We need a motorless single-axis slide, driven by a ball screw, for customers who build two- and three-axis handlers for electronics and battery lines. This one has 350 mm of stroke. Across all strokes of this size we expect about 3,000 a year. It's a mid-priced product. It works dry, inside machine guarding, and nothing on it may be brass, bronze or any other copper or zinc alloy.

It must move 20 kg, lying flat or upright, at 1 m/s and 15 m/s², and push with 810 N. The motors give 3.1 N m at 3,000 rpm. Repeatability should be within 0.03 mm either way, backlash under 0.2 mm. It should last 5,000 km with any one of these at the guide's centre: 5,600 N down, 4,710 N sideways, 65 N m roll, 51 N m pitch or yaw. Without the motor kit, keep it within 670 mm long, 125 wide, 105 high and 9 kg. People will lean a hand on it, so 200 N on top mustn't do damage. Greasing has to work from one side with an ordinary gun and nothing taken off.

It has to fit what customers already own. The motor kits want a 46 mm centring boss 3 mm high, four M5 on a 64 mm circle, and our half of a three-jaw coupling, 30 mm across, with the root of its jaws 15 mm out from the motor face. Load plates have two rows of M6 holes, 90 mm apart, at 30 and 60 mm either side of the middle, with a 5 mm pin in the middle of each row. The axis bolts down from below on size 5 slot nuts, and type 8 slot switches must slide in from one end of a finished axis.

The designer's answer:

**What the numbers ask for**

The motor turns 50 times a second, so 1 m/s fixes the lead at 20 mm. At 810 N the screw needs 810 × 0.020 / (2π) = 2.58 N m. With 90% efficiency and 0.2 N m of drag that is 3.1 N m, all the motor has.

Upright is the worst working case. With about 1.8 kg of moving parts, 21.8 kg × (9.8 + 15) m/s² = 540 N, inside the 810 N.

The guide sees 5,600 N for 5,000 km. That load, not the payload, sizes it.

**Choosing the layout**

| Choice | Taken | Alternative | Why it loses |
|---|---|---|---|
| Lead | 20 mm | 10 mm | 6,000 rpm for 1 m/s |
| Guide | One size 25 rail, one block | Two small rails | More roll capacity, but a second rail and block to buy and set parallel |
| Blocks | One | Two in line | At least 82 mm longer: 601 + 82 = 683 mm, over the limit |
| Nut | Beyond the block | Above the block | The screw rises about 10 mm and uses up the height limit |
| Guard | Rigid cover through the carriage | Sealing strip | Strip guides and wear, for sealing that a dry, guarded machine doesn't need |

The rail lies on the centre line of a U-shaped profile, 90 mm wide and 62 high. The screw runs above it at 55.5 mm. The nut's 34 mm body reaches down to 38.5 mm while the block's top is at 45.5, so the nut sits past the block's drive end. Stroke, carriage, nut flange and stops make the profile 530 mm long.

**One block at its limit**

The block is rated at 26 kN for 50 km: 50 × (26 / 5.6)³ = 5,000 km. There is no reserve. In roll the balls act at about half the rail's 23 mm width: 5,600 N × 11.5 mm = 64 N m, just short of the 65 N m asked for. That width is only a rough lever arm, so the guide is bought by its maker's roll rating as well: at least 65 × (5,000 / 50)^(1/3) = 302 N m for 50 km, in the same outside size, which may cost more.

Rail and block each lie against a datum shoulder on one side, with 0.1 mm left at the other. Two M4 set screws press the block to its shoulder.

**The screw and the bearings at its ends**

A rolled 15 × 20 screw with a 5.5 kN nut lasts (5,500 / 810)³ × 20 km = 6,260 km. Its root is 12.3 mm and its thread 526 mm long, so it whirls at 15.4 × (0.0123 / 4) × 5,130 / 0.526² = 880 rad/s, or 8,400 rpm. A rolled screw with 0.1 mm play fits the backlash target, so a ground one isn't justified.

Two angular contact bearings, 10 × 30 × 9, back to back in the drive cover, take thrust both ways. At the idle end a 6000 bearing slides in its bore. Over 30 K the aluminium frame grows about 0.17 mm more than the steel screw, and a second fixed end would turn that into bearing load.

**Lining up three separate parts**

The nut's line comes from rail, block and carriage; the bearing's line comes from the end cover. I estimate up to 0.17 mm between them, which tightly dowelled covers would force into the bearings. So each cover hangs on two 7 mm hollow dowels in 7.5 mm seats and can shift 0.24 mm. The carriage is run to that end, the screw centres the cover, and then the four M5 screws are tightened. At 5 N m each they clamp with about 5,000 N, and friction holds 4 × 5,000 × 0.15 = 3,000 N.

**Carriage, cover and motor face**

The carriage carries the load on two ledges outside the top cover. Each joins the body through a neck 9 mm thick. With 2,800 N acting 13 mm out, and the grease holes taken off the 148 mm length, the neck sees about 20 MPa.

The top cover is an arch with a 3 mm crown and deeper lips. A 200 N hand at mid-span gives 200 × 539 / 4 = 27,000 N mm. On a section modulus near 240 mm³ that is 113 MPa, below the 170 MPa yield of 6063-T6.

On the drive cover the motor's upper thread is centred at 87.5 mm, so the cover rises to 94. A threaded ring clamps the outer bearing rings, and its collar is the 46 mm boss. This keeps boss and bearings on one axis.

**Grease from one side**

Both nipples sit on the same ledge. One feeds the nut through a drilled way and an O-ring under its flange. The other feeds the block through an extruded channel and a connector on the block's end port. Nothing has to come off.

**Pieces and how they are made**

Profile and top cover keep one section for every stroke. Carriage and end covers serve every stroke, so the whole 3,000 a year pays for the casting dies.

| Piece | Material | Process | What it asks of the shape |
|---|---|---|---|
| Profile | 6063-T6, anodised | Extruded, sawn, milled | 0.5 mm stock on the rail's seat |
| Top cover | 6063-T6, anodised | Extruded, sawn, countersunk | One constant section |
| Carriage | 6061-T6, anodised | Extruded, sawn, milled | Ledges, screw way and grease channel in the section |
| End covers | A380, painted | Die-cast, machined | 2.5 mm walls, draft, stock on seats |
| Bearing ring, spacer | Stainless 303 | Turned | Round, with a relief behind the ring's thread |
| Grease connector | 6061-T6 | Sawn, milled | Straight holes, one plugged |
| Buffers | TPU | Moulded | Parting at the shoulder |

Rail and block, screw and nut, bearings, lock nut, circlip, coupling hub, nipples, dowels, seals and screws are bought. There are no cables on the axis. Switches slide into the side slots through notches in the idle cover.

**Putting it together, and service**

1. Press in the dowels and screw the rail down against its shoulder.
2. Join connector and block, then build up the carriage with block, screw, nut and floating bearing.
3. Run the carriage from its mandrel onto the rail.
4. Fit the drive cover finger tight, then bearings, spacer and lock nut, holding the screw by the hexagon socket in its tail. Fit the ring, centre the cover and tighten it.
5. Fit and centre the idle cover, then the hub, then the top cover.

A cover that has been off must be centred again.

**Check against the brief**

| Target | Verdict |
|---|---|
| 350 mm stroke | Met, with 0.5 mm to the buffers at each end |
| 670 × 125 × 105 mm | Met: 601 × 109.5 × 94, over jaws and nipples |
| 9 kg | Met: 7.93 kg |
| 1 m/s at 3,000 rpm | Met: 50 × 20 mm a second |
| 810 N from 3.1 N m | Not shown: 2.58 / 0.9 + 0.2 = 3.07 N m, no reserve, on estimated efficiency and drag. Both to be tested; if they are worse, seals with less drag |
| 20 kg upright at 15 m/s² | Force met, 540 of 810 N; see the moment limit below |
| 5,000 km, down and sideways | Down: guide and screw meet it by calculation, the guide with no reserve. Sideways and the fixed bearings: to be tested; the guide's order must first name 4,710 N × 4.64 = 21.9 kN sideways for 50 km |
| 65 N m roll, 51 N m pitch and yaw | Roll: met by calculation, no reserve, with the guide bought for 302 N m over 50 km: 302 / (5,000 / 50)^(1/3) = 65 N m. Pitch and yaw: to be tested; the order lacks the 51 × 4.64 = 237 N m they need for 50 km |
| Repeatability, backlash | To be tested; the nut's play is 0.1 mm |
| 200 N hand | At rest no damage by calculation, but the cover sags; while the axis runs it would rub on the carriage, so the guard must keep hands off |
| Greasing from one side | Met |
| Motor kit, load plate, slot nuts, switches | Motor kit and switches met: 46 mm boss, M5 on 64 mm, jaw root 15 mm out, notches into the slots. Load plate: holes fit, overhang open. Slot nuts: the end covers close the slots, so only swivel-in nuts go in; ask the buyer which are used |
| No copper or zinc alloys | Met by the materials named; the orders must still exclude brass cages and zinc-coated screws. A380 itself holds 3 to 4% copper and up to 3% zinc, which matters if a plant limits content |
| Mid price | Not costed; needs prices for bought parts and dies |

What stays open:

- **Pitch:** 20 kg upright at full acceleration makes 496 N. To stay within 51 N m its centre must lie within 103 mm of the screw's line, about 70 mm above the table. The buyer must say where it lies.
- **Side force on the table:** it acts about 65 mm above the balls, so roll limits it to roughly 1,000 N. More would need a wider guide.
- **Drive cover:** it stands 6 mm above the table. At that end a load plate may overhang the carriage by only about 30 mm. Ask how long the customers' plates are.
- **Top cover:** 200 N bends it about 6 mm, and the carriage passes 2 mm below. Nobody should lean on it while it runs: the cover would rub, and a load plate passes just above it and would strike the hand. The axis works inside the customer's machine guarding, and the manual demands that this guard stops the axis before a hand can reach it. A cover four times as stiff would end only the rubbing.
- **Open sides:** the 13 mm gaps under the cover let in dust and fingers; the same guard must keep fingers out.
- **Buffers:** they are for slow contact. At 1 m/s the 11 J would need at least 2,000 N over their 5.5 mm. Work out whether nut and covers stand it, or lengthen the buffers.
- **Thin metal:** 2.3 mm stands between a side motor thread and the nearest screw counterbore. Its strength has to be calculated before release.
- **Upright use:** the screw runs back under load, so the motor needs a brake. Do the customers' kits have one?

The guide's order names both ratings, 26 kN and 302 N m. A guide with only the first may be about 1 N m short in roll and mustn't be fitted.

design.py (build123d, millimetres) builds the pieces and their assembly, and ends with product, the parts list, where each made piece names the folder of its shop programs. Its other words: bodies: what moves as one, the first standing still; joins: how the copies of a body hold; joints: a tree, each at 0 in the pose drawn; stops: copies that meet at the end of a range; couples: gears, screws, belts and cables; order: each copy with the way it comes from, and how far; show: about six seconds of the product at work; stands: false if it is held, hung or bolted down; mounted: what a wall, door or bench holds; carries: the load of its use; yearly: how many are made in a year; spec: the ratings, loads, sizes and flows of such a product; tools: tool points with their payload; unit: two parts of one bought reducer or screw. Part 1 of 2:

FILE: design.py
"""Ball screw linear axis, size 90: 350 mm stroke, 20 mm lead, sold without motor.

x runs along the body from the profile's idle end toward the drive; the grease nipples face -y.
"""

import functools
import math

from build123d import *


STROKE = 350
LEAD = 20
RESERVE = 0.5  # from each end of the stroke to its buffers, for the tolerances
AXIS_Z = 55.5  # height of the ball screw
PITCH = {3: 0.5, 4: 0.7, 5: 0.8, 6: 1.0}  # ISO coarse threads
DRILL_POINT = 140
LEAD_IN = 0.4  # chamfer on seats and edges

# Profile
PROFILE_L = STROKE + 180
PROFILE_W = 90
PROFILE_H = 62
WALL_TOP = 7.5
WALL = 11.5
WALL_STEP_Z = 53.5
FLOOR = 14.5
WALL_WAIST = (26.5, 40)  # the wall is as thin as its top between these heights
CLAMP_GROOVE_Z, CLAMP_GROOVE_H, CLAMP_GROOVE_DEEP = 3.5, 3.5, 1.5
SLOT_OPEN, SLOT_DEEP = 5.1, 4.6  # both side slots
SENSOR_SLOT_Z, SENSOR_SLOT_H, SENSOR_SLOT_LIP = 27.5, 6.6, 1.4  # slot for type 8 proximity switches
BRACKET_SLOT_Z, BRACKET_SLOT_HOOK, BRACKET_SLOT_LIP = 42.5, 1.2, 2.6
T_SLOT_Y = 22  # two slots for size 5 slot nuts in the underside
T_SLOT_OPEN, T_SLOT_LIP, T_SLOT_W, T_SLOT_DEEP = 5.2, 1.8, 11.6, 6.4
UPPER_SCREW, LOWER_SCREW = (38.5, 48.5), (33.5, 14.5)  # y, z of the end covers' M5 screws
END_SCREWS = [(side * y, z) for y, z in (UPPER_SCREW, LOWER_SCREW) for side in (-1, 1)]
PORT_D, PORT_THREAD = 3.6, 18  # the ports are extruded small and drilled true to the rail's seat

# Two hollow dowels at each end, round the lower screws, carry and clock the cover until the ball screw has centred it
DOWELS = [(side * LOWER_SCREW[0], LOWER_SCREW[1]) for side in (-1, 1)]
DOWEL_D, DOWEL_BORE, DOWEL_L, DOWEL_EDGE = 7, 5.3, 7, 0.3
DOWEL_SEAT = 4  # pressed to the floor of an H7 seat in the profile; the cover's seat is as deep
DOWEL_SLIP = 0.5  # the cover's seats are reamed this much over, so that its bearing can follow the nut's line

# Guide: one low size 25 rail on the centre line
RAIL_W, RAIL_H, RAIL_WAIST = 23, 18, 18
RAIL_Z = 12.5  # its seat
RAIL_L = PROFILE_L - 2
RAIL_PITCH, RAIL_HOLES = 60, 9
RAIL_HOLE, RAIL_SINK_D, RAIL_SINK = 7, 11, 9
RAIL_XS = [PROFILE_L / 2 + RAIL_PITCH * (i - (RAIL_HOLES - 1) / 2) for i in range(RAIL_HOLES)]
SEAT_PLAY = 0.1  # rail and block lie against their datum shoulders at -y; this is left at the other
SEAT_STOCK = 0.5  # extruded faces that are milled stand this much proud
BLOCK_W, BLOCK_L, BLOCK_STEEL_L = 48, 82, 58
BLOCK_TOP, BLOCK_GAP = RAIL_Z + 33, 7
BLOCK_HOLES, BLOCK_THREAD = 35, 9  # square pattern of M6
BLOCK_PORT_Z, BLOCK_PORT_D, BLOCK_PORT_SINK, BLOCK_PORT_THREAD = 38, 8.5, 0.5, 6  # an M6 port in each end cap

# Carriage, measured from its middle, under which the guide block stands
CARRIAGE_X = 437  # at the drive end of its stroke
CARRIAGE_L, CARRIAGE_W, CARRIAGE_TOP = 148, 100, 88
LEDGE_W, LEDGE_Z, LEDGE_R = 10.5, 63, 3
NECK_TOP = 72  # floor of the grooves in which the top cover's lips run
BODY_W = 64
BODY_BOTTOM, BODY_TOP = 33, 77.5
SCREW_WAY, RELIEF_W, RELIEF_H = 18, 10, 3
SHOULDER_H = 9  # beside the block
PUSH_XS, PUSH_Z = (-BLOCK_HOLES / 2, BLOCK_HOLES / 2), BLOCK_TOP - SHOULDER_H / 2  # M4 set screws press the block to its datum shoulder
TABLE_Y, TABLE_PITCH = 45, 30
TABLE_THREADS = [(i * TABLE_PITCH, side * TABLE_Y) for side in (-1, 1) for i in (-2, -1, 1, 2)]
TABLE_PINS = [(0, side * TABLE_Y) for side in (-1, 1)]
TABLE_THREAD, TABLE_PIN_D, TABLE_PIN_DEEP, TABLE_PIN_EDGE = 12, 5, 8, 0.3  # depths
FLAG_XS, FLAG_Z, FLAG_THREAD = (-10, 10), 78.5, 6  # M3 for a switch flag
NIPPLE_XS, NIPPLE_Z = (13, 43), 68  # the first feeds the block, the second the nut
NIPPLE_THREAD = 8
BLOCK_SCREWS = [(i * BLOCK_HOLES / 2, j * BLOCK_HOLES / 2) for i in (-1, 1) for j in (-1, 1)]
BLOCK_SCREW_Z = BLOCK_TOP + 17  # under their heads
HOUSING_X = BLOCK_L / 2 + 1  # the nut and its housing begin here
SHOULDER_X = HOUSING_X - RELIEF_W  # the shoulders reach this far each way

# Grease ways. Each nipple's cross hole meets a plugged drop hole. The first drops into an extruded channel that runs to the
# connector; the second into a hole that runs to the nut's flange
GREASE_WAY, PLUG_THREAD, PLUG_SINK = 3, 6, 0.3
CHANNEL_D, CHANNEL_Y, CHANNEL_Z = 3.2, -27, 49.5
FEED_D, FEED_Y = 3.5, -22.5
DROPS = [(NIPPLE_XS[0], CHANNEL_Y, CHANNEL_Z), (NIPPLE_XS[1], FEED_Y, AXIS_Z)]  # their lower ends
O_RING, O_RING_SEAT_D, O_RING_SEAT = (4, 1.5), 6.9, 1.2  # bore and cord; the seat grips the ring by its outside

# Grease connector: it lies on the block's end cap and fills the carriage's idle end; a hollow screw draws it onto the block's port
CONNECTOR_L, CONNECTOR_H = (CARRIAGE_L - BLOCK_L) / 2 - 0.5, 14.5
CONNECTOR_X = -BLOCK_L / 2 - CONNECTOR_L  # its outer face
CONNECTOR_W, CONNECTOR_Y = 45, -9.5
CONNECTOR_PORT_Z, CONNECTOR_WAY_X = BLOCK_PORT_Z - BLOCK_TOP, CONNECTOR_L / 2
CONNECTOR_CROSS, CONNECTOR_PLUG_THREAD = CONNECTOR_Y + CONNECTOR_W / 2 - CHANNEL_Y + GREASE_WAY / 2, 7
CONNECTOR_SCREWS = [(CONNECTOR_WAY_X + way * 9, -18) for way in (-1, 1)]  # M4, up into the carriage
CONNECTOR_HOLE, CONNECTOR_THREAD = 5, 12  # the holes' play takes up the tolerance of the block's length
HOLLOW_HEAD_D, HOLLOW_HEAD, HOLLOW_SINK_D = 10, 3.5, 10.5
HOLLOW_L, HOLLOW_HOLE, HOLLOW_WAIST_D, HOLLOW_WAIST_L, HOLLOW_BORE = 35, 6.4, 4.6, 8, 2.5
PORT_RING, PORT_RING_GAP = (6, 1), 0.8  # one under the hollow screw's head, one in the recess of the block's port

# Ball screw 15 x 20 and its nut; the screw is measured from its shoulder at the fixed bearings
SCREW_D, BALL_D, BALL_CIRCLE = 15, 3.2, 15.5
THREAD_L = PROFILE_L - 4
JOURNAL_D, JOURNAL_L, LOCK_PITCH = 10, 21, 0.75
STUB_D, STUB_X = 8, 30.5
TAIL_L = 11.5
TAIL_KEY, TAIL_SOCKET = 5, 6  # a hexagon key in the tail holds the screw while the lock nut is tightened
FIT = 0.01  # tail and dowels are this much over size (m5, m6), the stub this much under (h6)
NUT_D, NUT_L, NUT_PLAY = 34, 45, 0.02
NUT_FLANGE_D, NUT_FLANGE_T, NUT_FLATS, NUT_PCD = 55, 10, 36, 45
NUT_SCREWS = [(NUT_PCD / 2 * math.cos(math.radians(a)), NUT_PCD / 2 * math.sin(math.radians(a))) for a in (30, 150, 210, 330)]
NUT_SINK, NUT_THREAD = 5.5, 12
NUT_X = HOUSING_X + NUT_L - NUT_FLANGE_T  # the flange's seat, a little past the ledges' ends
NUT_BORE_DEEP = NUT_L - NUT_FLANGE_T + 2

# Bearings: bore, outside, width, outside of the inner ring, bore of the outer ring, ball
FIXED_BEARING = (JOURNAL_D, 30, 9, 16.4, 24, 5.5)  # 7200 B, a pair back to back
FLOATING_BEARING = (JOURNAL_D, 26, 8, 15.1, 22, 4.8)  # 6000
PAIR_L = 2 * FIXED_BEARING[2]
PAIR_SEAT_R = 0.2  # corner of the pair's seat; the outer ring's narrow face allows 0.3 at most
SPACER_D, SPACER_BORE, SPACER_L, SPACER_EDGE = 16, 10.1, 4, 0.3
LOCK_NUT_D, LOCK_NUT_L, LOCK_NUT_FACE, LOCK_COLLAR_D, LOCK_COLLAR_L = 18, 7.6, 15, 15, 2
CIRCLIP_GROOVE, CIRCLIP_T, CIRCLIP_LUG, CIRCLIP_LUG_W = 9.6, 1, 3.3, 3  # DIN 471
CIRCLIP_B, CIRCLIP_GAP, CIRCLIP_HOLE = 1.8, 2.4, 1.5

# Top cover
ARCH_R = 180
TOP_W, TOP_CROWN, TOP_LIP_Z = 76, 85.5, 75
TOP_WALL, TOP_LIP_W = 3, 4.5
TOP_LAND_Y, TOP_LAND_Z = 19, 79.5  # flat lands under the screws
TOP_GAP = 0.5  # to the end covers
TOP_SCREW_Y, TOP_SCREW_END, TOP_SCREW_Z, TOP_SINK_D = 25, 6, 83, 9

# End covers, measured outward from the face that lies on the profile
END_W, END_BOTTOM, END_SHOULDER = 89, 0.5, 6
END_DRAFT, EDGE_R = 1, 0.8
END_WALL, RIB, CAST_R, ROOT_R = 2.5, 3, 1.5, 0.5
CAST_STOCK = 0.4
SCREW_CORE_D, MOTOR_CORE_D = 4.8, 3.7  # leads for the drills
END_SINK, END_NOTCH, IDLE_SINK_D = 5.2, 6, 11
DRIVE_SINK_D = 9.5  # cut in one clamping with the motor's threads, which stand 2.3 of metal away
END_HOLE = 5.5
SCREW_BOSS_D, DOWEL_BOSS_D, SINK_BOSS_D, BUFFER_BOSS_D, MOTOR_BOSS_D = 10, 12, 16, 11.5, 11
POCKET_CROWN = 86.5  # the coring ends just over the top cover's end
PAD_W, PAD_H, PAD_THREAD = 7, 6.5, 9  # under the top cover's screws
IDLE_T, IDLE_CROWN, IDLE_STEP = 14, 86, 9
IDLE_BOSS_D, IDLE_BOSS_L, IDLE_BORE_END, IDLE_PAD_L, IDLE_DRAFT = 33, 7, 6, 3, 3
RECESS_D, RECESS_Z, RECESS_DEEP = 65, 42, 1.3
CABLE_NOTCH_H = 8  # with its draft it stays wider than the sensor slot
DRIVE_T, DRIVE_CROWN, DRIVE_STEP = 30, 94, 13
DRIVE_FLOOR, DRIVE_BOSS_D, DRIVE_BOSS_L, DRIVE_DRAFT = 25, 40, 3, 2
MOTOR_PCD, MOTOR_THREAD = 64, 10  # four M5
MOTOR_HOLES = [(MOTOR_PCD / 2 * y, AXIS_Z + MOTOR_PCD / 2 * z) for y, z in ((1, 0), (0, 1), (-1, 0), (0, -1))]
TOP_X0, TOP_X1 = TOP_GAP - IDLE_STEP, PROFILE_L + DRIVE_STEP - TOP_GAP
TOP_L = TOP_X1 - TOP_X0
TOP_SCREWS = [(x, side * TOP_SCREW_Y) for x in (TOP_SCREW_END, TOP_L - TOP_SCREW_END) for side in (-1, 1)]

# Bearing ring: its collar is the motor's centring boss
BOSS_D, BOSS_H = 46, 3
RING_RECESS_D, SPANNER_PCD, SPANNER_D = 32, 40, 3
REGISTER, REGISTER_PLAY = 3, 0.03  # the collar stays 1 off the floor, so the nose clamps even a narrow pair
RING_THREAD_D, RING_PITCH, RING_BORE = 36, 1, 24
RING_NOSE_D, RING_NOSE_L, RING_RELIEF, RING_RELIEF_D = 29, 2.5, 2, 34.4
RING_COLLAR, RING_RECESS, SPANNER_DEEP = 5, 3.5, 3
RING_L = DRIVE_T + BOSS_H - PAIR_L
RING_ROOM = PAIR_L + 0.5  # the thread's core hole ends here
RING_TAPPED = 10  # from the motor face

HUB_D, HUB_L, HUB_EDGE = 30, 14.5, 0.3
JAW_L, JAW_ROOT_D, JAW_ANGLE, JAWS = 12, 15, 36, (90, 210, 330)
JAW_LEAD = 1  # chamfer on the tips' flanks, for plugging on blind
SLIT_W, SLIT_PAST = 1.5, 7
CLAMP_X, CLAMP_Z, CLAMP_SEAT, CLAMP_SINK_D = 7, -9, 4, 8
HUB_TURN = 204  # about x, with the carriage at the drive end

# Buffers
BUFFER_Y, BUFFER_D, BUFFER_L = 22, 10, 6 - RESERVE
BUFFER_STEM_D, BUFFER_BARB_D, BUFFER_STEM_L, BUFFER_BORE = 7.4, 7.8, 5, 3
BUFFER_SEAT_D, BUFFER_SEAT = 7, 6

# Grease nipple, short, with the DIN 71412 cone head that a grease gun grips
NIPPLE_AF, NIPPLE_HEX, NIPPLE_OUT, NIPPLE_HEAD_D, NIPPLE_IN = 7, 3, 9.5, 6.5, 5.5

LOW = (Align.CENTER, Align.CENTER, Align.MIN)
HIGH = (Align.CENTER, Align.CENTER, Align.MAX)


# Shared sketches and features


def rounded(corners):
    """A polygon from corners (u, v) or (u, v, radius)."""
    with BuildSketch() as shape:
        Polygon(*[c[:2] for c in corners], align=None)
        for radius in sorted({c[2] for c in corners if len(c) == 3}):
            places = [c[:2] for c in corners if c[2:] == (radius,)]
            fillet([v for v in shape.vertices() if any(math.dist((v.X, v.Y), p) < 1e-6 for p in places)], radius)
    return shape.sketch


def symmetric(half):
    """A section from the corners of its right half, listed upward."""
    return rounded([*half, *[(-c[0], *c[1:]) for c in reversed(half)]])


def arch(crown, radius=ARCH_R):
    with BuildSketch() as disc:
        with Locations((0, crown - radius)):
            Circle(radius, align=(Align.CENTER, Align.CENTER))
    return disc.sketch


def across(x, toward=1):
    """Places on the plane at x, facing +x or -x."""
    return lambda y, z: Location(Plane(origin=(x, y, z), x_dir=(0, toward, 0), z_dir=(toward, 0, 0)))


def beside(y, toward):
    """Places on the plane at y, facing +y or -y."""
    return lambda x, z: Location(Plane(origin=(x, y, z), x_dir=(1, 0, 0), z_dir=(0, toward, 0)))


def below(z):
    """Places on the plane at z, facing down."""
    return lambda x, y: Location(Plane(origin=(x, y, z), x_dir=(1, 0, 0), z_dir=(0, 0, -1)))


def point_length(d):
    return d / 2 / math.tan(math.radians(DRILL_POINT / 2))


def drilled_depth(size, thread):
    """Core holes go three pitches past the thread."""
    return thread + 3 * PITCH[size]


def drilled(d, depth):
    """A blind hole from z = 0 down, with its drill point."""
    with BuildPart() as hole:
        with BuildSketch(Plane.XZ):
            Polygon((0, 0), (0, -depth - point_length(d)), (d / 2, -depth), (d / 2, 0), align=None)
        revolve(axis=Axis.Z)
    return hole.part


def tapped(size, thread, depth=None):
    """A blind thread from z = 0 down, in its core hole."""
    with BuildPart() as hole:
        add(drilled(size - PITCH[size], depth or drilled_depth(size, thread)))
        Cylinder(size / 2, thread, align=HIGH)
    return hole.part


def lead_in(d, edge=LEAD_IN):
    """The chamfer at the mouth of a bore, from z = 0 down."""
    with BuildPart() as mouth:
        Cone(d / 2, d / 2 + edge, edge, align=HIGH)
    return mouth.part


def cored(d, depth, angle):
    """A cast hole from z = 0 down."""
    with BuildPart() as hole:
        Cone(d / 2 - depth * math.tan(math.radians(angle)), d / 2, depth, align=HIGH)
        fillet(hole.edges().group_by(Axis.Z)[0], ROOT_R)
    return hole.part


def drafted(sketch, depth, angle, x=0, toward=1):
    """A sketch in y and z, symmetric about y = 0, drawn out from the plane at x with a draft."""
    with BuildPart() as prisms:
        for face in sketch.faces():
            with BuildPart() as prism:
                extrude(face, depth, dir=(0, 0, 1))
                draft(prism.faces().filter_by(Plane.XY, reverse=True), Plane.XY, angle)
    return across(x, toward)(0, 0) * prisms.part


def turned(outline):
    """A round body about x from its outline (x, diameter)."""
    with BuildPart() as body:
        with BuildSketch():
            Polygon(*[(x, d / 2) for x, d in outline], align=None)
        revolve(axis=Axis.X)
    return body.part


# Profile


def profile_section():
    side, inner, top = PROFILE_W / 2, PROFILE_W / 2 - WALL, PROFILE_W / 2 - WALL_TOP
    back = side - SLOT_DEEP
    t_slot = [(T_SLOT_OPEN / 2, 0, 0.4), (T_SLOT_OPEN / 2, T_SLOT_LIP, 0.4), (T_SLOT_W / 2, T_SLOT_LIP, 0.4), (T_SLOT_W / 2, T_SLOT_DEEP - 2, 0.8), (T_SLOT_W / 2 - 2, T_SLOT_DEEP, 0.8)]
    sensor = [(side, SLOT_OPEN / 2, 0.4), (side - SENSOR_SLOT_LIP, SLOT_OPEN / 2, 0.3), (side - SENSOR_SLOT_LIP, SENSOR_SLOT_H / 2, 0.3), (back, SENSOR_SLOT_H / 2, 0.8)]
    low, high = BRACKET_SLOT_Z - SLOT_OPEN / 2, BRACKET_SLOT_Z + SLOT_OPEN / 2
    half = [
        *[(T_SLOT_Y - u, z, r) for u, z, r in t_slot],
        *[(T_SLOT_Y + u, z, r) for u, z, r in reversed(t_slot)],
        (side, 0, 0.5),
        (side, CLAMP_GROOVE_Z, 0.4),
        (side - CLAMP_GROOVE_DEEP, CLAMP_GROOVE_Z, 0.4),
        (side - CLAMP_GROOVE_DEEP, CLAMP_GROOVE_Z + 1.2, 0.8),
        (side, CLAMP_GROOVE_Z + CLAMP_GROOVE_H, 0.8),
        *[(y, SENSOR_SLOT_Z - v, r) for y, v, r in sensor],
        *[(y, SENSOR_SLOT_Z + v, r) for y, v, r in reversed(sensor)],
        (side, low, 0.4),
        (side - BRACKET_SLOT_LIP, low, 0.4),
        (side - BRACKET_SLOT_LIP, low - BRACKET_SLOT_HOOK, 0.5),
        (back, low - BRACKET_SLOT_HOOK, 0.5),
        (back, high, 1),
        (side, high, 0.4),
        (side, PROFILE_H, 1),
        (top, PROFILE_H, 0.5),
        (top, WALL_STEP_Z + WALL - WALL_TOP, 2),
        (inner, WALL_STEP_Z, 2),
        (inner, WALL_WAIST[1] + WALL - WALL_TOP, 2),
        (top, WALL_WAIST[1], 2),
        (top, WALL_WAIST[0], 2),
        (top - WALL_WAIST[0] + FLOOR, FLOOR, 2),
        (RAIL_W / 2 - SEAT_STOCK, FLOOR, 0.4),
        (RAIL_W / 2 - SEAT_STOCK, RAIL_Z + SEAT_STOCK, 0.4),
    ]
    with BuildSketch() as section:
        add(symmetric(half))
        with Locations(*END_SCREWS):  # screw ports
            Circle(PORT_D / 2, mode=Mode.SUBTRACT)
    return section.sketch


def make_profile():
    with BuildPart() as profile:
        extrude(Plane.YZ * profile_section(), PROFILE_L, dir=(1, 0, 0))
        with BuildSketch(Plane.YZ):  # the rail's seat, with a lead-in on both shoulders
            half = (RAIL_W + SEAT_PLAY) / 2
            section = symmetric([(half, RAIL_Z), (half, FLOOR - LEAD_IN), (half + LEAD_IN, FLOOR)])
            with Locations((SEAT_PLAY / 2, 0)):
                add(section)
        extrude(amount=PROFILE_L, mode=Mode.SUBTRACT)
        with Locations(*[(x, 0, RAIL_Z) for x in RAIL_XS]):
            Cylinder(6 / 2, RAIL_Z, align=HIGH, mode=Mode.SUBTRACT)
        for face in (across(0, -1), across(PROFILE_L)):
            with Locations(*[face(y, z) for y, z in END_SCREWS]):
                add(tapped(5, PORT_THREAD), mode=Mode.SUBTRACT)
            with Locations(*[face(y, z) for y, z in DOWELS]):  # H7
                add(drilled(DOWEL_D, DOWEL_SEAT), mode=Mode.SUBTRACT)
                add(lead_in(DOWEL_D, DOWEL_EDGE), mode=Mode.SUBTRACT)
    return profile.part


# Top cover


def top_cover_section():
    inside = TOP_W / 2 - TOP_LIP_W
    with BuildSketch() as hollow:
        add(symmetric([(inside, TOP_LIP_Z - 1), (inside, TOP_LAND_Z, 0.5), (TOP_LAND_Y, TOP_LAND_Z, 1), (TOP_LAND_Y - 4, TOP_LAND_Z + 4)]))
        add(arch(TOP_CROWN - TOP_WALL, ARCH_R - TOP_WALL), mode=Mode.INTERSECT)
    with BuildSketch() as section:
        add(symmetric([(TOP_W / 2, TOP_LIP_Z), (TOP_W / 2, TOP_CROWN + 1)]))
        add(arch(TOP_CROWN), mode=Mode.INTERSECT)
        fillet(section.vertices().filter_by(lambda v: abs(v.X) > inside and v.Y > TOP_LAND_Z), 1.5)
        add(hollow.sketch, mode=Mode.SUBTRACT)
        fillet(section.vertices().group_by(Axis.Y)[0], 0.5)
    return section.sketch


def make_top_cover():
    with BuildPart() as cover:
        extrude(Plane.YZ * top_cover_section(), TOP_L, dir=(1, 0, 0))
        with Locations(*[(x, y, TOP_SCREW_Z) for x, y in TOP_SCREWS]):  # for ISO 10642 M4
            CounterSinkHole(4.5 / 2, TOP_SINK_D / 2, counter_sink_angle=90)
            Cylinder(TOP_SINK_D / 2, TOP_CROWN - TOP_SCREW_Z, align=LOW, mode=Mode.SUBTRACT)
    return cover.part


# Carriage


def carriage_section(top=CARRIAGE_TOP):
    body, side = BODY_W / 2, CARRIAGE_W / 2
    half = [
        (body, BODY_BOTTOM, 2),
        (body, LEDGE_Z, 2),
        (side, LEDGE_Z, 0.5),
        (side, top),
        (side - LEDGE_W, top),
        (side - LEDGE_W, NECK_TOP, 1),
        (body, NECK_TOP, 1),
        (body, BODY_TOP, 1),
    ]
    with BuildSketch() as section:
        add(symmetric(half))
        with Locations((0, AXIS_Z)):
            Circle(SCREW_WAY / 2, mode=Mode.SUBTRACT)
        with Locations((CHANNEL_Y, CHANNEL_Z)):
            Circle(CHANNEL_D / 2, mode=Mode.SUBTRACT)
    return section.sketch


def make_carriage():
    end, side = CARRIAGE_L / 2, CARRIAGE_W / 2
    with BuildPart() as carriage:
        extrude(Plane.YZ.offset(-end) * carriage_section(), end + NUT_X, dir=(1, 0, 0))
        with BuildSketch():  # round outer corners of the ledges; the body runs on to the nut's flange
            RectangleRounded(CARRIAGE_L, CARRIAGE_W, LEDGE_R)
            Rectangle(NUT_X, BODY_W, align=(Align.MIN, Align.CENTER))
        extrude(amount=CARRIAGE_TOP, mode=Mode.INTERSECT)
        chamfer(carriage.edges().group_by(Axis.Z)[-1], LEAD_IN)
        with BuildSketch(Plane.YZ.offset(-end)):  # seat of the block between two shoulders
            half, edge = (BLOCK_W + SEAT_PLAY) / 2, BLOCK_TOP - SHOULDER_H
            section = symmetric([(side, BODY_BOTTOM - 1), (side, edge), (half + LEAD_IN, edge), (half, edge + LEAD_IN), (half, BLOCK_TOP)])
            with Locations((SEAT_PLAY / 2, 0)):
                add(section)
        extrude(amount=end + HOUSING_X, mode=Mode.SUBTRACT)
        for x, length in ((-SHOULDER_X, end), (HOUSING_X, RELIEF_W)):  # the shoulders stop short of connector and housing
            with Locations((x, 0, BLOCK_TOP)):
                Box(length, CARRIAGE_W, SHOULDER_H, align=(Align.MAX, Align.CENTER, Align.MAX), mode=Mode.SUBTRACT)
        with BuildSketch(Plane.XY.offset(BLOCK_TOP)):  # the screw's way opens over the block
            SlotCenterPoint((-end, 0), (HOUSING_X - RELIEF_W / 2, 0), RELIEF_W)
        extrude(amount=RELIEF_H, mode=Mode.SUBTRACT)
        with Locations(*[(x, y, BODY_TOP) for x, y in BLOCK_SCREWS]):
            CounterBoreHole(6.6 / 2, 11 / 2, BODY_TOP - BLOCK_SCREW_Z)
        with Locations(*[beside(BODY_W / 2, 1)(x, PUSH_Z) for x in PUSH_XS]):
            Cylinder(4 / 2, (BODY_W - BLOCK_W) / 2, align=HIGH, mode=Mode.SUBTRACT)
        with Locations(across(NUT_X)(0, AXIS_Z)):  # seat of the nut, H7
            Cylinder(NUT_D / 2, NUT_BORE_DEEP, align=HIGH, mode=Mode.SUBTRACT)
            add(lead_in(NUT_D), mode=Mode.SUBTRACT)
            with Locations(*NUT_SCREWS):
                add(tapped(5, NUT_THREAD), mode=Mode.SUBTRACT)
            with Locations((FEED_Y, 0)):  # grease way to the flange, between two of its screws
                add(drilled(FEED_D, NUT_X - NIPPLE_XS[1]), mode=Mode.SUBTRACT)
                Cylinder(O_RING_SEAT_D / 2, O_RING_SEAT, align=HIGH, mode=Mode.SUBTRACT)
        with Locations(*[(x, y, CARRIAGE_TOP) for x, y in TABLE_THREADS]):
            add(tapped(6, TABLE_THREAD), mode=Mode.SUBTRACT)
        with Locations(*[(x, y, CARRIAGE_TOP) for x, y in TABLE_PINS]):  # H7
            add(drilled(TABLE_PIN_D, TABLE_PIN_DEEP), mode=Mode.SUBTRACT)
            add(lead_in(TABLE_PIN_D, TABLE_PIN_EDGE), mode=Mode.SUBTRACT)
        with Locations(*[beside(way * side, way)(x, FLAG_Z) for way in (-1, 1) for x in FLAG_XS]):
            add(tapped(3, FLAG_THREAD), mode=Mode.SUBTRACT)
        for x, y, z in DROPS:  # each nipple's cross hole and its drop hole
            with Locations(beside(-side, -1)(x, NIPPLE_Z)):
                add(tapped(6, NIPPLE_THREAD, cross_depth(y)), mode=Mode.SUBTRACT)
            with Locations((x, y, BODY_TOP)):
                add(tapped(4, PLUG_THREAD, BODY_TOP - z), mode=Mode.SUBTRACT)
        with Locations(*channel_ends()):
            add(tapped(4, PLUG_THREAD), mode=Mode.SUBTRACT)
        with Locations(below(BLOCK_TOP)(CONNECTOR_X + CONNECTOR_WAY_X, CHANNEL_Y)):  # the channel's outlet
            add(drilled(GREASE_WAY, CHANNEL_Z - BLOCK_TOP), mode=Mode.SUBTRACT)
        with Locations(*[below(BLOCK_TOP)(CONNECTOR_X + x, y) for x, y in CONNECTOR_SCREWS]):
            add(tapped(4, CONNECTOR_THREAD), mode=Mode.SUBTRACT)
    return carriage.part


def cross_depth(y):
    """A nipple's cross hole ends just past the drop hole at y."""
    return CARRIAGE_W / 2 + y + GREASE_WAY / 2


def channel_ends():
    return [face(CHANNEL_Y, CHANNEL_Z) for face in (across(-CARRIAGE_L / 2, -1), across(NUT_X))]


def make_grease_connector():
    """x from its outer face toward the block, z from the face on the carriage."""
    with BuildPart() as connector:
        with Locations((0, CONNECTOR_Y, 0)):
            Box(CONNECTOR_L, CONNECTOR_W, CONNECTOR_H, align=(Align.MIN, Align.CENTER, Align.MAX))
        with Locations(across(0, -1)(0, CONNECTOR_PORT_Z)):  # for the hollow screw and the ring under its head
            CounterBoreHole(HOLLOW_HOLE / 2, HOLLOW_SINK_D / 2, HOLLOW_HEAD)
            Cylinder(BLOCK_PORT_D / 2, HOLLOW_HEAD + PORT_RING_GAP, align=HIGH, mode=Mode.SUBTRACT)
        with Locations(across(CONNECTOR_L)(0, CONNECTOR_PORT_Z)):  # with the port's own recess, the seat of the other ring
            Cylinder(BLOCK_PORT_D / 2, PORT_RING_GAP - BLOCK_PORT_SINK, align=HIGH, mode=Mode.SUBTRACT)
        with Locations(beside(CONNECTOR_Y + CONNECTOR_W / 2, 1)(CONNECTOR_WAY_X, CONNECTOR_PORT_Z)):  # cross hole, plugged
            add(tapped(6, CONNECTOR_PLUG_THREAD, CONNECTOR_CROSS), mode=Mode.SUBTRACT)
        with Locations((CONNECTOR_WAY_X, CHANNEL_Y, 0)):  # inlet
            add(drilled(GREASE_WAY, -CONNECTOR_PORT_Z), mode=Mode.SUBTRACT)
            Cylinder(O_RING_SEAT_D / 2, O_RING_SEAT, align=HIGH, mode=Mode.SUBTRACT)
        with Locations(*CONNECTOR_SCREWS):
            Hole(CONNECTOR_HOLE / 2)
    return connector.part


# End covers: die castings drawn along x, open toward the profile


def end_outline(crown):
    side, upper = END_W / 2, TOP_W / 2 + 0.3
    with BuildSketch() as outline:
        add(symmetric([(side, END_BOTTOM, 2), (side, PROFILE_H, 2), (upper, PROFILE_H + END_SHOULDER, 6), (upper, crown + 1)]))
        add(arch(crown), mode=Mode.INTERSECT)
        fillet(outline.vertices().filter_by(lambda v: abs(v.X) > upper - 1 and v.Y > TOP_LAND_Z), 2)
    return outline.sketch


def rib(start, end):
    with BuildSketch() as bar:
        SlotCenterPoint(tuple((a + b) / 2 for a, b in zip(start, end)), end, RIB)
    return bar.sketch


def end_pockets(boss_d, notched):
    """What is cored out between the walls, bosses and ribs."""
    inner, upper, axis = END_W / 2 - END_WALL, TOP_W / 2 - END_WALL, (0, AXIS_Z)
    pad_in, pad_out, pad_low, land = TOP_SCREW_Y - PAD_W / 2, TOP_SCREW_Y + PAD_W / 2, TOP_LAND_Z - PAD_H, TOP_LAND_Z + CAST_STOCK
    with BuildSketch() as metal:
        with Locations(LOWER_SCREW):
            Circle(DOWEL_BOSS_D / 2)
        with Locations((END_W / 2, UPPER_SCREW[1])):
            SlotCenterToCenter(END_W - 2 * UPPER_SCREW[0], SCREW_BOSS_D)
        with Locations((BUFFER_Y, AXIS_Z)):
            Circle(BUFFER_BOSS_D / 2)
        add(rounded([  # the pad, on a strut from the wall
            (pad_in, land, CAST_R), (pad_in, pad_low, CAST_R), (pad_out - 1, pad_low, 4), (TOP_W / 2, pad_low - RIB - 1),
            (TOP_W / 2, pad_low - 1), (pad_out, pad_low + RIB - 0.5), (pad_out, land, CAST_R),
        ]))
        for start, end in ((LOWER_SCREW, (END_W, LOWER_SCREW[1])), (LOWER_SCREW, axis), (UPPER_SCREW, (BUFFER_Y, AXIS_Z))):
            add(rib(start, end))
        if notched:  # wall behind the cable notch, which runs down into the dowel's boss
            back, high = END_W / 2 - SLOT_DEEP - END_WALL, SENSOR_SLOT_Z + CABLE_NOTCH_H / 2 + END_WALL
            add(rounded([(back, LOWER_SCREW[1]), (END_W, LOWER_SCREW[1]), (END_W, high), (back, high, END_WALL)]))
        mirror(about=Plane.YZ)
        add(rib((0, 0), axis))
        with Locations(axis):
            Circle(boss_d / 2)
    with BuildSketch() as pockets:
        add(symmetric([(inner, END_BOTTOM + END_WALL), (inner, PROFILE_H - 1), (upper, PROFILE_H - 1 + END_SHOULDER, 8), (upper, POCKET_CROWN + 1)]))
        add(arch(POCKET_CROWN), mode=Mode.INTERSECT)
        add(metal.sketch, mode=Mode.SUBTRACT)
        offset(amount=-CAST_R)  # in and out again rounds every corner
        offset(amount=CAST_R)
    return pockets.sketch


def end_casting(thick, crown, step, floor, boss_d, boss_l, inner_draft, notched=False, motor=False):
    """What both end covers share. The one for the motor has stock in its counterbores, and its buffers stand on the joint's level."""
    sink_d, sink = (DRIVE_SINK_D - 2 * CAST_STOCK, END_SINK - CAST_STOCK) if motor else (IDLE_SINK_D, END_SINK)
    buffer_l = 0 if motor else boss_l
    with BuildSketch() as raised:  # the floor is raised behind the counterbores
        for y, z in END_SCREWS:
            with Locations((math.copysign(END_W / 2, y), z)):
                SlotCenterToCenter(END_W - 2 * abs(y), SINK_BOSS_D)
        Rectangle(END_W - 1.5, 2 * PROFILE_H, mode=Mode.INTERSECT)
    with BuildSketch() as bosses:  # the bearing's boss reaches into the profile; it carries the buffers or gives way to them
        with Locations((0, AXIS_Z)):
            Circle(boss_d / 2)
            with GridLocations(2 * BUFFER_Y, 0, 2, 1):
                if motor:
                    Circle(BUFFER_D / 2 + 0.5, mode=Mode.SUBTRACT)
                else:
                    Circle(BUFFER_BOSS_D / 2)
        fillet(bosses.vertices().filter_by(lambda v: abs(v.Y - AXIS_Z) > 0.1), CAST_R)
    with BuildSketch() as notches:  # the upper counterbores open to the side
        with Locations(*[(way * END_W / 2, UPPER_SCREW[1]) for way in (-1, 1)]):
            Rectangle(END_W - 2 * UPPER_SCREW[0], END_NOTCH)
    with BuildPart() as coring:
        add(drafted(end_pockets(boss_d, notched), floor, inner_draft))
        fillet(coring.edges().group_by(Axis.X)[-1], ROOT_R)
    with BuildPart() as casting:
        add(drafted(end_outline(crown), thick, END_DRAFT))
        fillet(casting.edges().group_by(Axis.X)[-1], EDGE_R)
        add(coring.part, mode=Mode.SUBTRACT)
        add(drafted(raised.sketch, 2, 40, floor + 0.5, -1))
        add(top_cover_room(step, inner_draft), mode=Mode.SUBTRACT)
        add(drafted(bosses.sketch, boss_l, 4, toward=-1))
        with Locations(*[across(-buffer_l, -1)(way * BUFFER_Y, AXIS_Z) for way in (-1, 1)]):
            add(cored(BUFFER_SEAT_D - 2 * CAST_STOCK, buffer_l + floor, inner_draft), mode=Mode.SUBTRACT)
        if motor:  # bosses behind the motor's threads
            with Locations(*[across(floor + 1)(y, z) for y, z in MOTOR_HOLES]):
                add(cored(MOTOR_BOSS_D, floor - step - 0.5, 3))
        with Locations(*[across(thick)(y, z) for y, z in END_SCREWS]):
            add(cored(sink_d, sink, 4), mode=Mode.SUBTRACT)
        add(drafted(notches.sketch, sink, 4, thick, -1), mode=Mode.SUBTRACT)
        for face, share in ((across(0, -1), 0.7), (across(thick - sink), 0.3)):  # screw holes, cored from both halves
            with Locations(*[face(y, z) for y, z in END_SCREWS]):
                add(cored(SCREW_CORE_D, share * (thick - sink - END_WALL), 2.5), mode=Mode.SUBTRACT)
        with Locations(*[across(0, -1)(y, z) for y, z in DOWELS]):
            add(cored(DOWEL_D + DOWEL_SLIP - 2 * CAST_STOCK, DOWEL_SEAT - CAST_STOCK, 4), mode=Mode.SUBTRACT)
    return casting.part


def top_cover_room(step, angle):
    """The step that the top cover's end lies in."""
    lip = TOP_LIP_Z - TOP_GAP - step * math.tan(math.radians(angle))  # the gap is least at the step's face
    land, pad = TOP_LAND_Z + CAST_STOCK, TOP_SCREW_Y + PAD_W / 2 + RIB
    return drafted(symmetric([(pad, land + 1), (pad, lip), (CARRIAGE_W, lip), (CARRIAGE_W, 2 * land)]), step, angle)


def end_machining(step):
    """Cuts that both end covers share: screw holes, the dowels' seats and the top cover's pads."""
    with BuildPart() as cuts:
        with Locations(*[across(0, -1)(y, z) for y, z in END_SCREWS]):
            Cylinder(END_HOLE / 2, DRIVE_T, align=HIGH)
        with Locations(*[across(0, -1)(y, z) for y, z in DOWELS]):
            add(drilled(DOWEL_D + DOWEL_SLIP, DOWEL_SEAT))
            add(lead_in(DOWEL_D + DOWEL_SLIP))
        with Locations((step, 0, TOP_LAND_Z)):
            Box(step + IDLE_BOSS_L, TOP_W, 2, align=(Align.MAX, Align.CENTER, Align.MIN))
        with Locations(*[(step - TOP_GAP - TOP_SCREW_END, way * TOP_SCREW_Y, TOP_LAND_Z) for way in (-1, 1)]):
            add(tapped(4, PAD_THREAD))
    return cuts.part


@functools.cache
def idle_casting():
    with BuildSketch() as pads:  # they reach under the top cover
        with Locations(*[(way * TOP_SCREW_Y, TOP_LAND_Z + (CAST_STOCK - PAD_H) / 2) for way in (-1, 1)]):
            RectangleRounded(PAD_W, PAD_H + CAST_STOCK, CAST_R)
    with BuildSketch() as notches:  # switches and their cables pass here into the sensor slots
        with Locations(*[(way * PROFILE_W / 2, SENSOR_SLOT_Z) for way in (-1, 1)]):
            RectangleRounded(2 * SLOT_DEEP + 1, CABLE_NOTCH_H, 1)
    with BuildPart() as casting:
        add(end_casting(IDLE_T, IDLE_CROWN, IDLE_STEP, IDLE_STEP, IDLE_BOSS_D, IDLE_BOSS_L, IDLE_DRAFT, notched=True))
        add(drafted(pads.sketch, IDLE_PAD_L, 4, toward=-1))
        with Locations(across(IDLE_T)(0, RECESS_Z)):
            add(cored(RECESS_D, RECESS_DEEP, 45), mode=Mode.SUBTRACT)
        add(drafted(notches.sketch, IDLE_T, END_DRAFT, IDLE_T, -1), mode=Mode.SUBTRACT)
        with Locations(across(-IDLE_BOSS_L, -1)(0, AXIS_Z)):
            add(cored(FLOATING_BEARING[1] - 2 * CAST_STOCK, IDLE_BOSS_L + IDLE_STEP, 2.5), mode=Mode.SUBTRACT)
    return casting.part


def make_idle_cover():
    with BuildPart() as cover:
        add(idle_casting())
        add(end_machining(IDLE_STEP), mode=Mode.SUBTRACT)
        with Locations(across(-IDLE_BOSS_L, -1)(0, AXIS_Z)):  # H7, the outer ring slides in it
            Cylinder(FLOATING_BEARING[1] / 2, IDLE_BOSS_L + IDLE_BORE_END, align=HIGH, mode=Mode.SUBTRACT)
            add(lead_in(FLOATING_BEARING[1]), mode=Mode.SUBTRACT)
            with GridLocations(2 * BUFFER_Y, 0, 2, 1):
                add(drilled(BUFFER_SEAT_D, BUFFER_SEAT), mode=Mode.SUBTRACT)
    return cover.part


@functools.cache
def drive_casting():
    stock = 2 * CAST_STOCK
    with BuildPart() as casting:
        add(end_casting(DRIVE_T, DRIVE_CROWN, DRIVE_STEP, DRIVE_FLOOR, DRIVE_BOSS_D, DRIVE_BOSS_L, DRIVE_DRAFT, motor=True))
        with Locations(*[across(DRIVE_T)(y, z) for y, z in MOTOR_HOLES]):
            add(cored(MOTOR_CORE_D, MOTOR_THREAD, 3), mode=Mode.SUBTRACT)
        for x, d, end in ((DRIVE_T, BOSS_D, DRIVE_T - REGISTER), (DRIVE_T - REGISTER, RING_THREAD_D - RING_PITCH, RING_ROOM), (RING_ROOM, FIXED_BEARING[1], 0)):
            with Locations(across(x + CAST_STOCK)(0, AXIS_Z)):
                add(cored(d - stock, x - end, 2.2), mode=Mode.SUBTRACT)
        with Locations(across(CAST_STOCK)(0, AXIS_Z)):  # the shoulder clears the inner rings
            add(cored(FIXED_BEARING[4], DRIVE_BOSS_L + CAST_STOCK + ROOT_R, 4), mode=Mode.SUBTRACT)
    return casting.part


def make_drive_cover():
    with BuildPart() as cover:
        add(drive_casting())
        add(end_machining(DRIVE_STEP), mode=Mode.SUBTRACT)
        with Locations(across(DRIVE_T)(0, AXIS_Z)):
            Cylinder(BOSS_D / 2, REGISTER, align=HIGH, mode=Mode.SUBTRACT)  # H7, centres the bearing ring
            Cylinder(RING_THREAD_D / 2, RING_TAPPED, align=HIGH, mode=Mode.SUBTRACT)
            Cylinder((RING_THREAD_D - RING_PITCH) / 2, DRIVE_T - RING_ROOM, align=HIGH, mode=Mode.SUBTRACT)
            Cylinder(FIXED_BEARING[1] / 2, DRIVE_T, align=HIGH, mode=Mode.SUBTRACT)  # H7
        seat = cover.edges().filter_by(GeomType.CIRCLE).filter_by(lambda e: abs(e.radius - FIXED_BEARING[1] / 2) < 1e-6)
        fillet(seat.group_by(Axis.X)[0], PAIR_SEAT_R)
        with Locations(*[across(DRIVE_T)(y, z) for y, z in MOTOR_HOLES]):
            add(tapped(5, MOTOR_THREAD), mode=Mode.SUBTRACT)
        with Locations(*[across(DRIVE_T)(y, z) for y, z in END_SCREWS]):
            Cylinder(DRIVE_SINK_D / 2, END_SINK, align=HIGH, mode=Mode.SUBTRACT)
        with Locations(*[across(0, -1)(way * BUFFER_Y, AXIS_Z) for way in (-1, 1)]):
            add(drilled(BUFFER_SEAT_D, BUFFER_SEAT), mode=Mode.SUBTRACT)
    return cover.part


# Small made pieces, all round about x


def make_bearing_ring():
    """x from its nose on the outer rings."""
    collar, boss, c = RING_L - RING_COLLAR, BOSS_D - REGISTER_PLAY, LEAD_IN
    with BuildPart() as ring:
        add(turned([
            (0, RING_BORE), (0, RING_NOSE_D - 2 * c), (c, RING_NOSE_D), (RING_NOSE_L, RING_NOSE_D),
            (RING_NOSE_L, RING_RELIEF_D), (RING_NOSE_L + (RING_THREAD_D - RING_RELIEF_D) / 2, RING_THREAD_D),
            (collar - RING_RELIEF, RING_THREAD_D), (collar - RING_RELIEF, RING_RELIEF_D), (collar, RING_RELIEF_D),
            (collar, boss - 2 * c), (collar + c, boss), (RING_L - c, boss), (RING_L, boss - 2 * c),
            (RING_L, RING_RECESS_D), (RING_L - RING_RECESS, RING_RECESS_D), (RING_L - RING_RECESS, RING_BORE),
        ]))
        with Locations(across(RING_L)(0, 0)):
            with PolarLocations(SPANNER_PCD / 2, 4):
                add(drilled(SPANNER_D, SPANNER_DEEP), mode=Mode.SUBTRACT)
    return ring.part


def make_spacer():
    with BuildPart() as spacer:
        add(turned([(0, SPACER_BORE), (0, SPACER_D), (SPACER_L, SPACER_D), (SPACER_L, SPACER_BORE)]))
        chamfer(spacer.edges().filter_by(GeomType.CIRCLE), SPACER_EDGE)
    return spacer.part


def make_buffer():
    """x from its shoulder toward the carriage."""
    with BuildPart() as buffer:
        add(turned([
            (-BUFFER_STEM_L, BUFFER_BORE + 0.4), (-BUFFER_STEM_L, BUFFER_STEM_D - 1), (1.7 - BUFFER_STEM_L, BUFFER_BARB_D), (2 - BUFFER_STEM_L, BUFFER_BARB_D),
            (2.2 - BUFFER_STEM_L, BUFFER_STEM_D), (0, BUFFER_STEM_D), (0, BUFFER_D), (BUFFER_L, BUFFER_D - 1), (BUFFER_L, BUFFER_BORE),
        ]))
        fillet(buffer.edges().filter_by(GeomType.CIRCLE).group_by(Axis.X)[-1].sort_by(SortBy.RADIUS)[-1], 0.8)
    return buffer.part


# Bought units


def rail_section(play=0):
    side, waist, top = RAIL_W / 2 + play, RAIL_WAIST / 2 + play, RAIL_H + play
    return symmetric([(side, -play), (side, 7), (waist, 9.5), (waist, 11.5), (side, 14), (side, top - 1), (side - 1, top)])


def make_rail():
    with BuildPart() as rail:
        extrude(Plane.YZ * rail_section(), RAIL_L / 2, both=True)
        chamfer(rail.faces().filter_by(Plane.YZ).edges(), LEAD_IN)
        with Locations((0, 0, RAIL_H)):
            with GridLocations(RAIL_PITCH, 0, RAIL_HOLES, 1):
                CounterBoreHole(RAIL_HOLE / 2, RAIL_SINK_D / 2, RAIL_SINK)
    return rail.part


def make_guide_block():
    """z from the rail's seat."""
    top, side, port = BLOCK_TOP - RAIL_Z, BLOCK_W / 2, BLOCK_PORT_Z - RAIL_Z
    with BuildPart() as block:
        with BuildSketch(Plane.YZ):  # steel body
            add(symmetric([(side, BLOCK_GAP), (side, top - 0.6), (side - 0.6, top), (10, top), (10, top - 0.4)]))
        extrude(amount=BLOCK_STEEL_L / 2, both=True)
        for inset, length in ((0.5, BLOCK_L - 4), (0.9, BLOCK_L)):  # ball returns, wipers
            with BuildSketch(Plane.YZ):
                add(symmetric([(side - inset, BLOCK_GAP + inset, 1), (side - inset, top - inset, 1.5)]))
            extrude(amount=length / 2, both=True)
        extrude(Plane.YZ * rail_section(0.05), BLOCK_L, both=True, mode=Mode.SUBTRACT)
        with Locations((0, 0, top)):
            with GridLocations(BLOCK_HOLES, BLOCK_HOLES, 2, 2):
                Cylinder(6 / 2, BLOCK_THREAD, align=HIGH, mode=Mode.SUBTRACT)
        for way in (-1, 1):
            face = across(way * BLOCK_L / 2, way)
            with Locations(face(0, port)):  # grease port
                Cylinder(BLOCK_PORT_D / 2, BLOCK_PORT_SINK, align=HIGH, mode=Mode.SUBTRACT)
                Cylinder(6 / 2, BLOCK_PORT_SINK + BLOCK_PORT_THREAD, align=HIGH, mode=Mode.SUBTRACT)
                Cylinder(GREASE_WAY / 2, 10, align=HIGH, mode=Mode.SUBTRACT)
            with Locations((way * (BLOCK_L / 2 - 8.5), 0, port)):  # and its way to the rail
                Cylinder(1, port, align=HIGH, mode=Mode.SUBTRACT)
            with Locations(face(-18, 20), face(18, 20)):  # sunk heads of the wiper's screws
                Cylinder(3, 1.5, align=HIGH, mode=Mode.SUBTRACT)
                Cylinder(2.5, 1.5, align=HIGH)
    return block.part


def ball_thread_lead():
    """One lead of the screw along z, with the grooves of both starts."""
    track = Helix(LEAD, LEAD, BALL_CIRCLE / 2)
    with BuildPart() as groove:
        with BuildSketch(Plane(origin=track @ 0, z_dir=track % 0, x_dir=(1, 0, 0))):
            Circle(BALL_D / 2)
        sweep(path=track, is_frenet=True)
    with BuildPart() as lead:
        Cylinder(SCREW_D / 2, LEAD, align=LOW, rotation=(0, 0, 45))
        for turn in (0, 180):
            with Locations(*[Location((0, 0, z), (0, 0, turn)) for z in (-LEAD / 2, LEAD / 2)]):
                add(groove.part, mode=Mode.SUBTRACT)
    return lead.part


def make_ball_screw():
    """x from the shoulder at the fixed bearings; right hand, two starts. The grooves stop short of both shoulders"""
    tail, groove, end = -THREAD_L - TAIL_L, -THREAD_L - FLOATING_BEARING[2], STUB_X + HUB_L - 0.5
    seat, stub, leads = JOURNAL_D + FIT, STUB_D - FIT, THREAD_L // LEAD
    collar = (THREAD_L - leads * LEAD) / 2
    with BuildPart() as screw:
        with Locations(*[across(collar - THREAD_L + i * LEAD)(0, 0) for i in range(leads)]):
            add(ball_thread_lead())
        add(turned([
            (tail, 0), (tail, JOURNAL_D - 1), (tail + 0.5, seat),
            (groove - CIRCLIP_T - 0.1, seat), (groove - CIRCLIP_T - 0.1, CIRCLIP_GROOVE), (groove, CIRCLIP_GROOVE), (groove, seat),
            (-THREAD_L, seat), (-THREAD_L, SCREW_D - 0.4), (collar - THREAD_L, SCREW_D - 0.4), (collar - THREAD_L, 0),
        ]))
        add(turned([
            (-collar, 0), (-collar, SCREW_D - 0.4), (0, SCREW_D - 0.4), (0, JOURNAL_D), (STUB_X - HUB_EDGE, JOURNAL_D), (STUB_X, JOURNAL_D - 2 * HUB_EDGE),
            (STUB_X, stub), (end - 0.5, stub), (end, STUB_D - 1), (end, 3.4), (end - 1.5, 1.6), (end - 3, 1.6), (end - 3.5, 0),  # with a centre hole
        ]))
        socket = hexagon_socket(0, TAIL_KEY, TAIL_SOCKET)
        with Locations(across(tail, -1)(0, 0)):
            add(socket, mode=Mode.SUBTRACT)
    return screw.part

def make_ball_nut():
    """x from the flange's face on the carriage. It is ordered with its oil hole in that face."""
    body, bore, back = NUT_D - NUT_PLAY, SCREW_D + 0.4, NUT_FLANGE_T - NUT_L
    with BuildPart() as nut:
        add(turned([
            (back + 1, bore), (back + 1, 24), (back, 24), (back, body - 1.6), (back + 0.8, body),
            (0, body), (0, NUT_FLANGE_D), (NUT_FLANGE_T, NUT_FLANGE_D), (NUT_FLANGE_T, 24), (NUT_FLANGE_T - 1, 24), (NUT_FLANGE_T - 1, bore),
        ]))
        Box(2 * NUT_L, NUT_FLANGE_D + 2, NUT_FLATS, mode=Mode.INTERSECT)
        with Locations(*[across(NUT_FLANGE_T)(y, z) for y, z in NUT_SCREWS]):
            CounterBoreHole(5.5 / 2, 9.5 / 2, NUT_SINK, NUT_FLANGE_T)
        with Locations(across(0, -1)(FEED_Y, 0)):
            add(drilled(GREASE_WAY, NUT_FLANGE_T / 2 + GREASE_WAY / 2), mode=Mode.SUBTRACT)
        with Locations(beside(FEED_Y, -1)(NUT_FLANGE_T / 2, 0)):  # on to the balls; its maker plugs the outer end, which isn't drawn
            Cylinder(2.5 / 2, -FEED_Y, align=HIGH, mode=Mode.SUBTRACT)
    return nut.part


def jaw_corners(angle):
    """y, z of one jaw: a sector whose root is a chord."""
    return [(d / 2 * math.cos(math.radians(angle + way * JAW_ANGLE / 2)), d / 2 * math.sin(math.radians(angle + way * JAW_ANGLE / 2)))
            for d, way in ((JAW_ROOT_D, -1), (HUB_D + 4, -1), (HUB_D + 4, 1), (JAW_ROOT_D, 1))]


def make_coupling_hub():
    """x from the face on the screw's shoulder; the slit points down."""
    with BuildPart() as hub:
        with BuildSketch(Plane.YZ.offset(HUB_L)):
            for angle in JAWS:
                Polygon(*jaw_corners(angle), align=None)
            Circle(HUB_D / 2, mode=Mode.INTERSECT)
        extrude(amount=JAW_L)
        chamfer(hub.edges().group_by(Axis.X)[-1].filter_by(GeomType.LINE).group_by(SortBy.LENGTH)[-1], JAW_LEAD)
        add(turned([(0, STUB_D + 2 * HUB_EDGE), (0, HUB_D - 2 * HUB_EDGE), (HUB_EDGE, HUB_D), (HUB_L, HUB_D), (HUB_L, STUB_D), (HUB_EDGE, STUB_D)]))
        with Locations((0, 0, SLIT_PAST)):
            Box(HUB_L, SLIT_W, HUB_D, align=(Align.MIN, Align.CENTER, Align.MAX), mode=Mode.SUBTRACT)
        with Locations(beside(-CLAMP_SEAT, -1)(CLAMP_X, CLAMP_Z)):  # clamp screw: head, clearance, thread beyond the slit
            Cylinder(CLAMP_SINK_D / 2, HUB_D, align=LOW, mode=Mode.SUBTRACT)
            Cylinder(4.5 / 2, CLAMP_SEAT, align=HIGH, mode=Mode.SUBTRACT)
            Cylinder(4 / 2, HUB_D, align=HIGH, mode=Mode.SUBTRACT)
    return hub.part


def make_inner_ring(bearing):
    bore, _, width, land, race, ball = bearing
    with BuildPart() as ring:
        Cylinder(land / 2, width, align=LOW)
        Cylinder(bore / 2, width, align=LOW, mode=Mode.SUBTRACT)
        with Locations((0, 0, width / 2)):
            Torus((land + race) / 4, ball / 2 + 0.03, mode=Mode.SUBTRACT)
    return ring.part


def make_outer_ring(bearing):
    """With its two seals."""
    _, outside, width, land, race, ball = bearing
    with BuildPart() as ring:
        Cylinder(outside / 2, width, align=LOW)
        chamfer(ring.edges().filter_by(GeomType.CIRCLE), 0.3)
        Cylinder(land / 2 + 0.2, width, align=LOW, mode=Mode.SUBTRACT)
        with Locations((0, 0, 0), (0, 0, width)):
            Cylinder(race / 2, 0.4, mode=Mode.SUBTRACT)
        with Locations((0, 0, width / 2)):
            Cylinder(race / 2, width - 2, mode=Mode.SUBTRACT)
            Torus((land + race) / 4, ball / 2)
    return ring.part


def make_lock_nut():
    """Slotted nut GUK 10; the collar holds its nylon insert."""
    body = LOCK_NUT_L - LOCK_COLLAR_L
    with BuildPart() as nut:
        add(turned([(0, JOURNAL_D), (0, LOCK_NUT_FACE), (1, LOCK_NUT_D), (body, LOCK_NUT_D), (body, LOCK_COLLAR_D), (LOCK_NUT_L, LOCK_COLLAR_D), (LOCK_NUT_L, JOURNAL_D)]))
        with BuildSketch(Plane.YZ):
            with PolarLocations(LOCK_NUT_D / 2, 4):
                Rectangle(2.8, 3)
        extrude(amount=body, mode=Mode.SUBTRACT)
    return nut.part


def make_circlip():
    inner, lug = CIRCLIP_GROOVE / 2, (CIRCLIP_GAP + CIRCLIP_LUG_W) / 2
    with BuildPart() as ring:
        with BuildSketch() as flat:
            with Locations((0, 0.2 * CIRCLIP_B)):
                Circle(inner + 0.8 * CIRCLIP_B)
            with Locations((-lug, -0.6 * inner), (lug, -0.6 * inner)):
                Rectangle(CIRCLIP_LUG_W, inner + CIRCLIP_LUG, align=(Align.CENTER, Align.MAX))
            Circle(inner + CIRCLIP_LUG, mode=Mode.INTERSECT)
            Circle(inner, mode=Mode.SUBTRACT)
            Rectangle(CIRCLIP_GAP, inner + 2 * CIRCLIP_LUG, align=(Align.CENTER, Align.MAX), mode=Mode.SUBTRACT)
            fillet(flat.vertices(), 0.15 * CIRCLIP_B)
            down = math.sqrt((inner + CIRCLIP_LUG - CIRCLIP_HOLE) ** 2 - lug**2)
            with Locations((-lug, -down), (lug, -down)):  # for the pliers
                Circle(CIRCLIP_HOLE / 2, mode=Mode.SUBTRACT)
        extrude(amount=CIRCLIP_T)
    return ring.part


def make_grease_nipple():
    with BuildPart() as nipple:
        with BuildSketch():
            RegularPolygon(NIPPLE_AF / 2, 6, major_radius=False)
        extrude(amount=NIPPLE_HEX)
        with BuildSketch(Plane.XZ):
            head, tip = NIPPLE_HEAD_D / 2, NIPPLE_OUT
            Polygon((1.25, -NIPPLE_IN), (2.4, -NIPPLE_IN), (3, 0.6 - NIPPLE_IN), (3, NIPPLE_HEX), (2.45, NIPPLE_HEX + 0.8), (2.45, tip - 4.7),
                    (head, tip - 3.7), (head, tip - 2.6), (1.6, tip), (0.9, tip), (0.9, tip - 0.5), (0, tip - 0.2), (0, 0), (1.25, 0), align=None)
        revolve(axis=Axis.Z)
    return nipple.part


def make_o_ring(size):
    bore, cord = size
    with BuildPart() as ring:
        Torus((bore + cord) / 2, cord / 2)
    return ring.part


def make_hollow_screw():
    """Banjo bolt M6: grease enters at its waist and leaves by its tip."""
    way = HOLLOW_HEAD - CONNECTOR_WAY_X
    with BuildPart() as screw:
        with BuildSketch(Plane.XZ):
            head, waist, bore, half = HOLLOW_HEAD_D / 2, HOLLOW_WAIST_D / 2, HOLLOW_BORE / 2, HOLLOW_WAIST_L / 2
            Polygon((0, HOLLOW_HEAD), (0, way + 2), (bore, way + 1.5), (bore, -HOLLOW_L), (2.4, -HOLLOW_L), (3, 0.6 - HOLLOW_L),
                    (3, way - half - 1), (waist, way - half), (waist, way + half), (3, way + half + 1), (3, 0),
                    (head, 0), (head, HOLLOW_HEAD - LEAD_IN), (head - LEAD_IN, HOLLOW_HEAD), align=None)
        revolve(axis=Axis.Z)
        with Locations((0, 0, way)):
            Cylinder(2.2 / 2, HOLLOW_HEAD_D, rotation=(0, 90, 0), mode=Mode.SUBTRACT)
        add(hexagon_socket(HOLLOW_HEAD, 4, 2.5), mode=Mode.SUBTRACT)
    return screw.part


def make_dowel():
    with BuildPart() as dowel:
        Cylinder((DOWEL_D + FIT) / 2, DOWEL_L, align=LOW)
        chamfer(dowel.edges().filter_by(GeomType.CIRCLE), DOWEL_EDGE)
        Cylinder(DOWEL_BORE / 2, DOWEL_L, align=LOW, mode=Mode.SUBTRACT)
    return dowel.part


def hexagon_socket(z, across_flats, depth):
    with BuildPart() as socket:
        with BuildSketch(Plane.XY.offset(z)):
            RegularPolygon(across_flats / 2, 6, major_radius=False)
        extrude(amount=-depth)
    return socket.part


def make_cap_screw(d, length):
    """ISO 4762."""
    head, key = {3: (5.5, 2.5), 4: (7, 3), 5: (8.5, 4), 6: (10, 5)}[d]
    with BuildPart() as screw:
        Cylinder(head / 2, d, align=LOW)
        chamfer(screw.edges().group_by(Axis.Z)[-1], 0.08 * d)
        Cylinder(d / 2, length, align=HIGH)
        chamfer(screw.edges().group_by(Axis.Z)[0], 0.1 * d)
        add(hexagon_socket(d, key, 0.55 * d), mode=Mode.SUBTRACT)
    return screw.part


def make_countersunk_screw(length):
    """ISO 10642 M4."""
    with BuildPart() as screw:
        Cone(2, 4.48, 2.48, align=HIGH)
        Cylinder(2, length, align=HIGH)
        chamfer(screw.edges().group_by(Axis.Z)[0], 0.4)
        add(hexagon_socket(0, 2.5, 1.8), mode=Mode.SUBTRACT)
    return screw.part


def make_set_screw(d, length):
    """ISO 4026."""
    with BuildPart() as screw:
        Cylinder(d / 2, length, align=HIGH)
        chamfer(screw.edges().group_by(Axis.Z)[0], 0.1 * d)
        add(hexagon_socket(0, d / 2, 0.4 * length), mode=Mode.SUBTRACT)
    return screw.part


if __name__ == "__main__":
    idle_end, drive_end = Rot(0, 0, 180), Pos(PROFILE_L, 0, 0)
    slide = Pos(CARRIAGE_X, 0, 0)
    block = slide * Pos(0, 0, RAIL_Z)
    connector = slide * Pos(CONNECTOR_X, 0, BLOCK_TOP)
    nut = slide * Pos(NUT_X, 0, AXIS_Z)
    shaft = drive_end * Pos(0, 0, AXIS_Z)
    hub = shaft * Pos(STUB_X, 0, 0) * Rot(HUB_TURN, 0, 0)
    floating = shaft * across(-THREAD_L - FLOATING_BEARING[2])(0, 0)
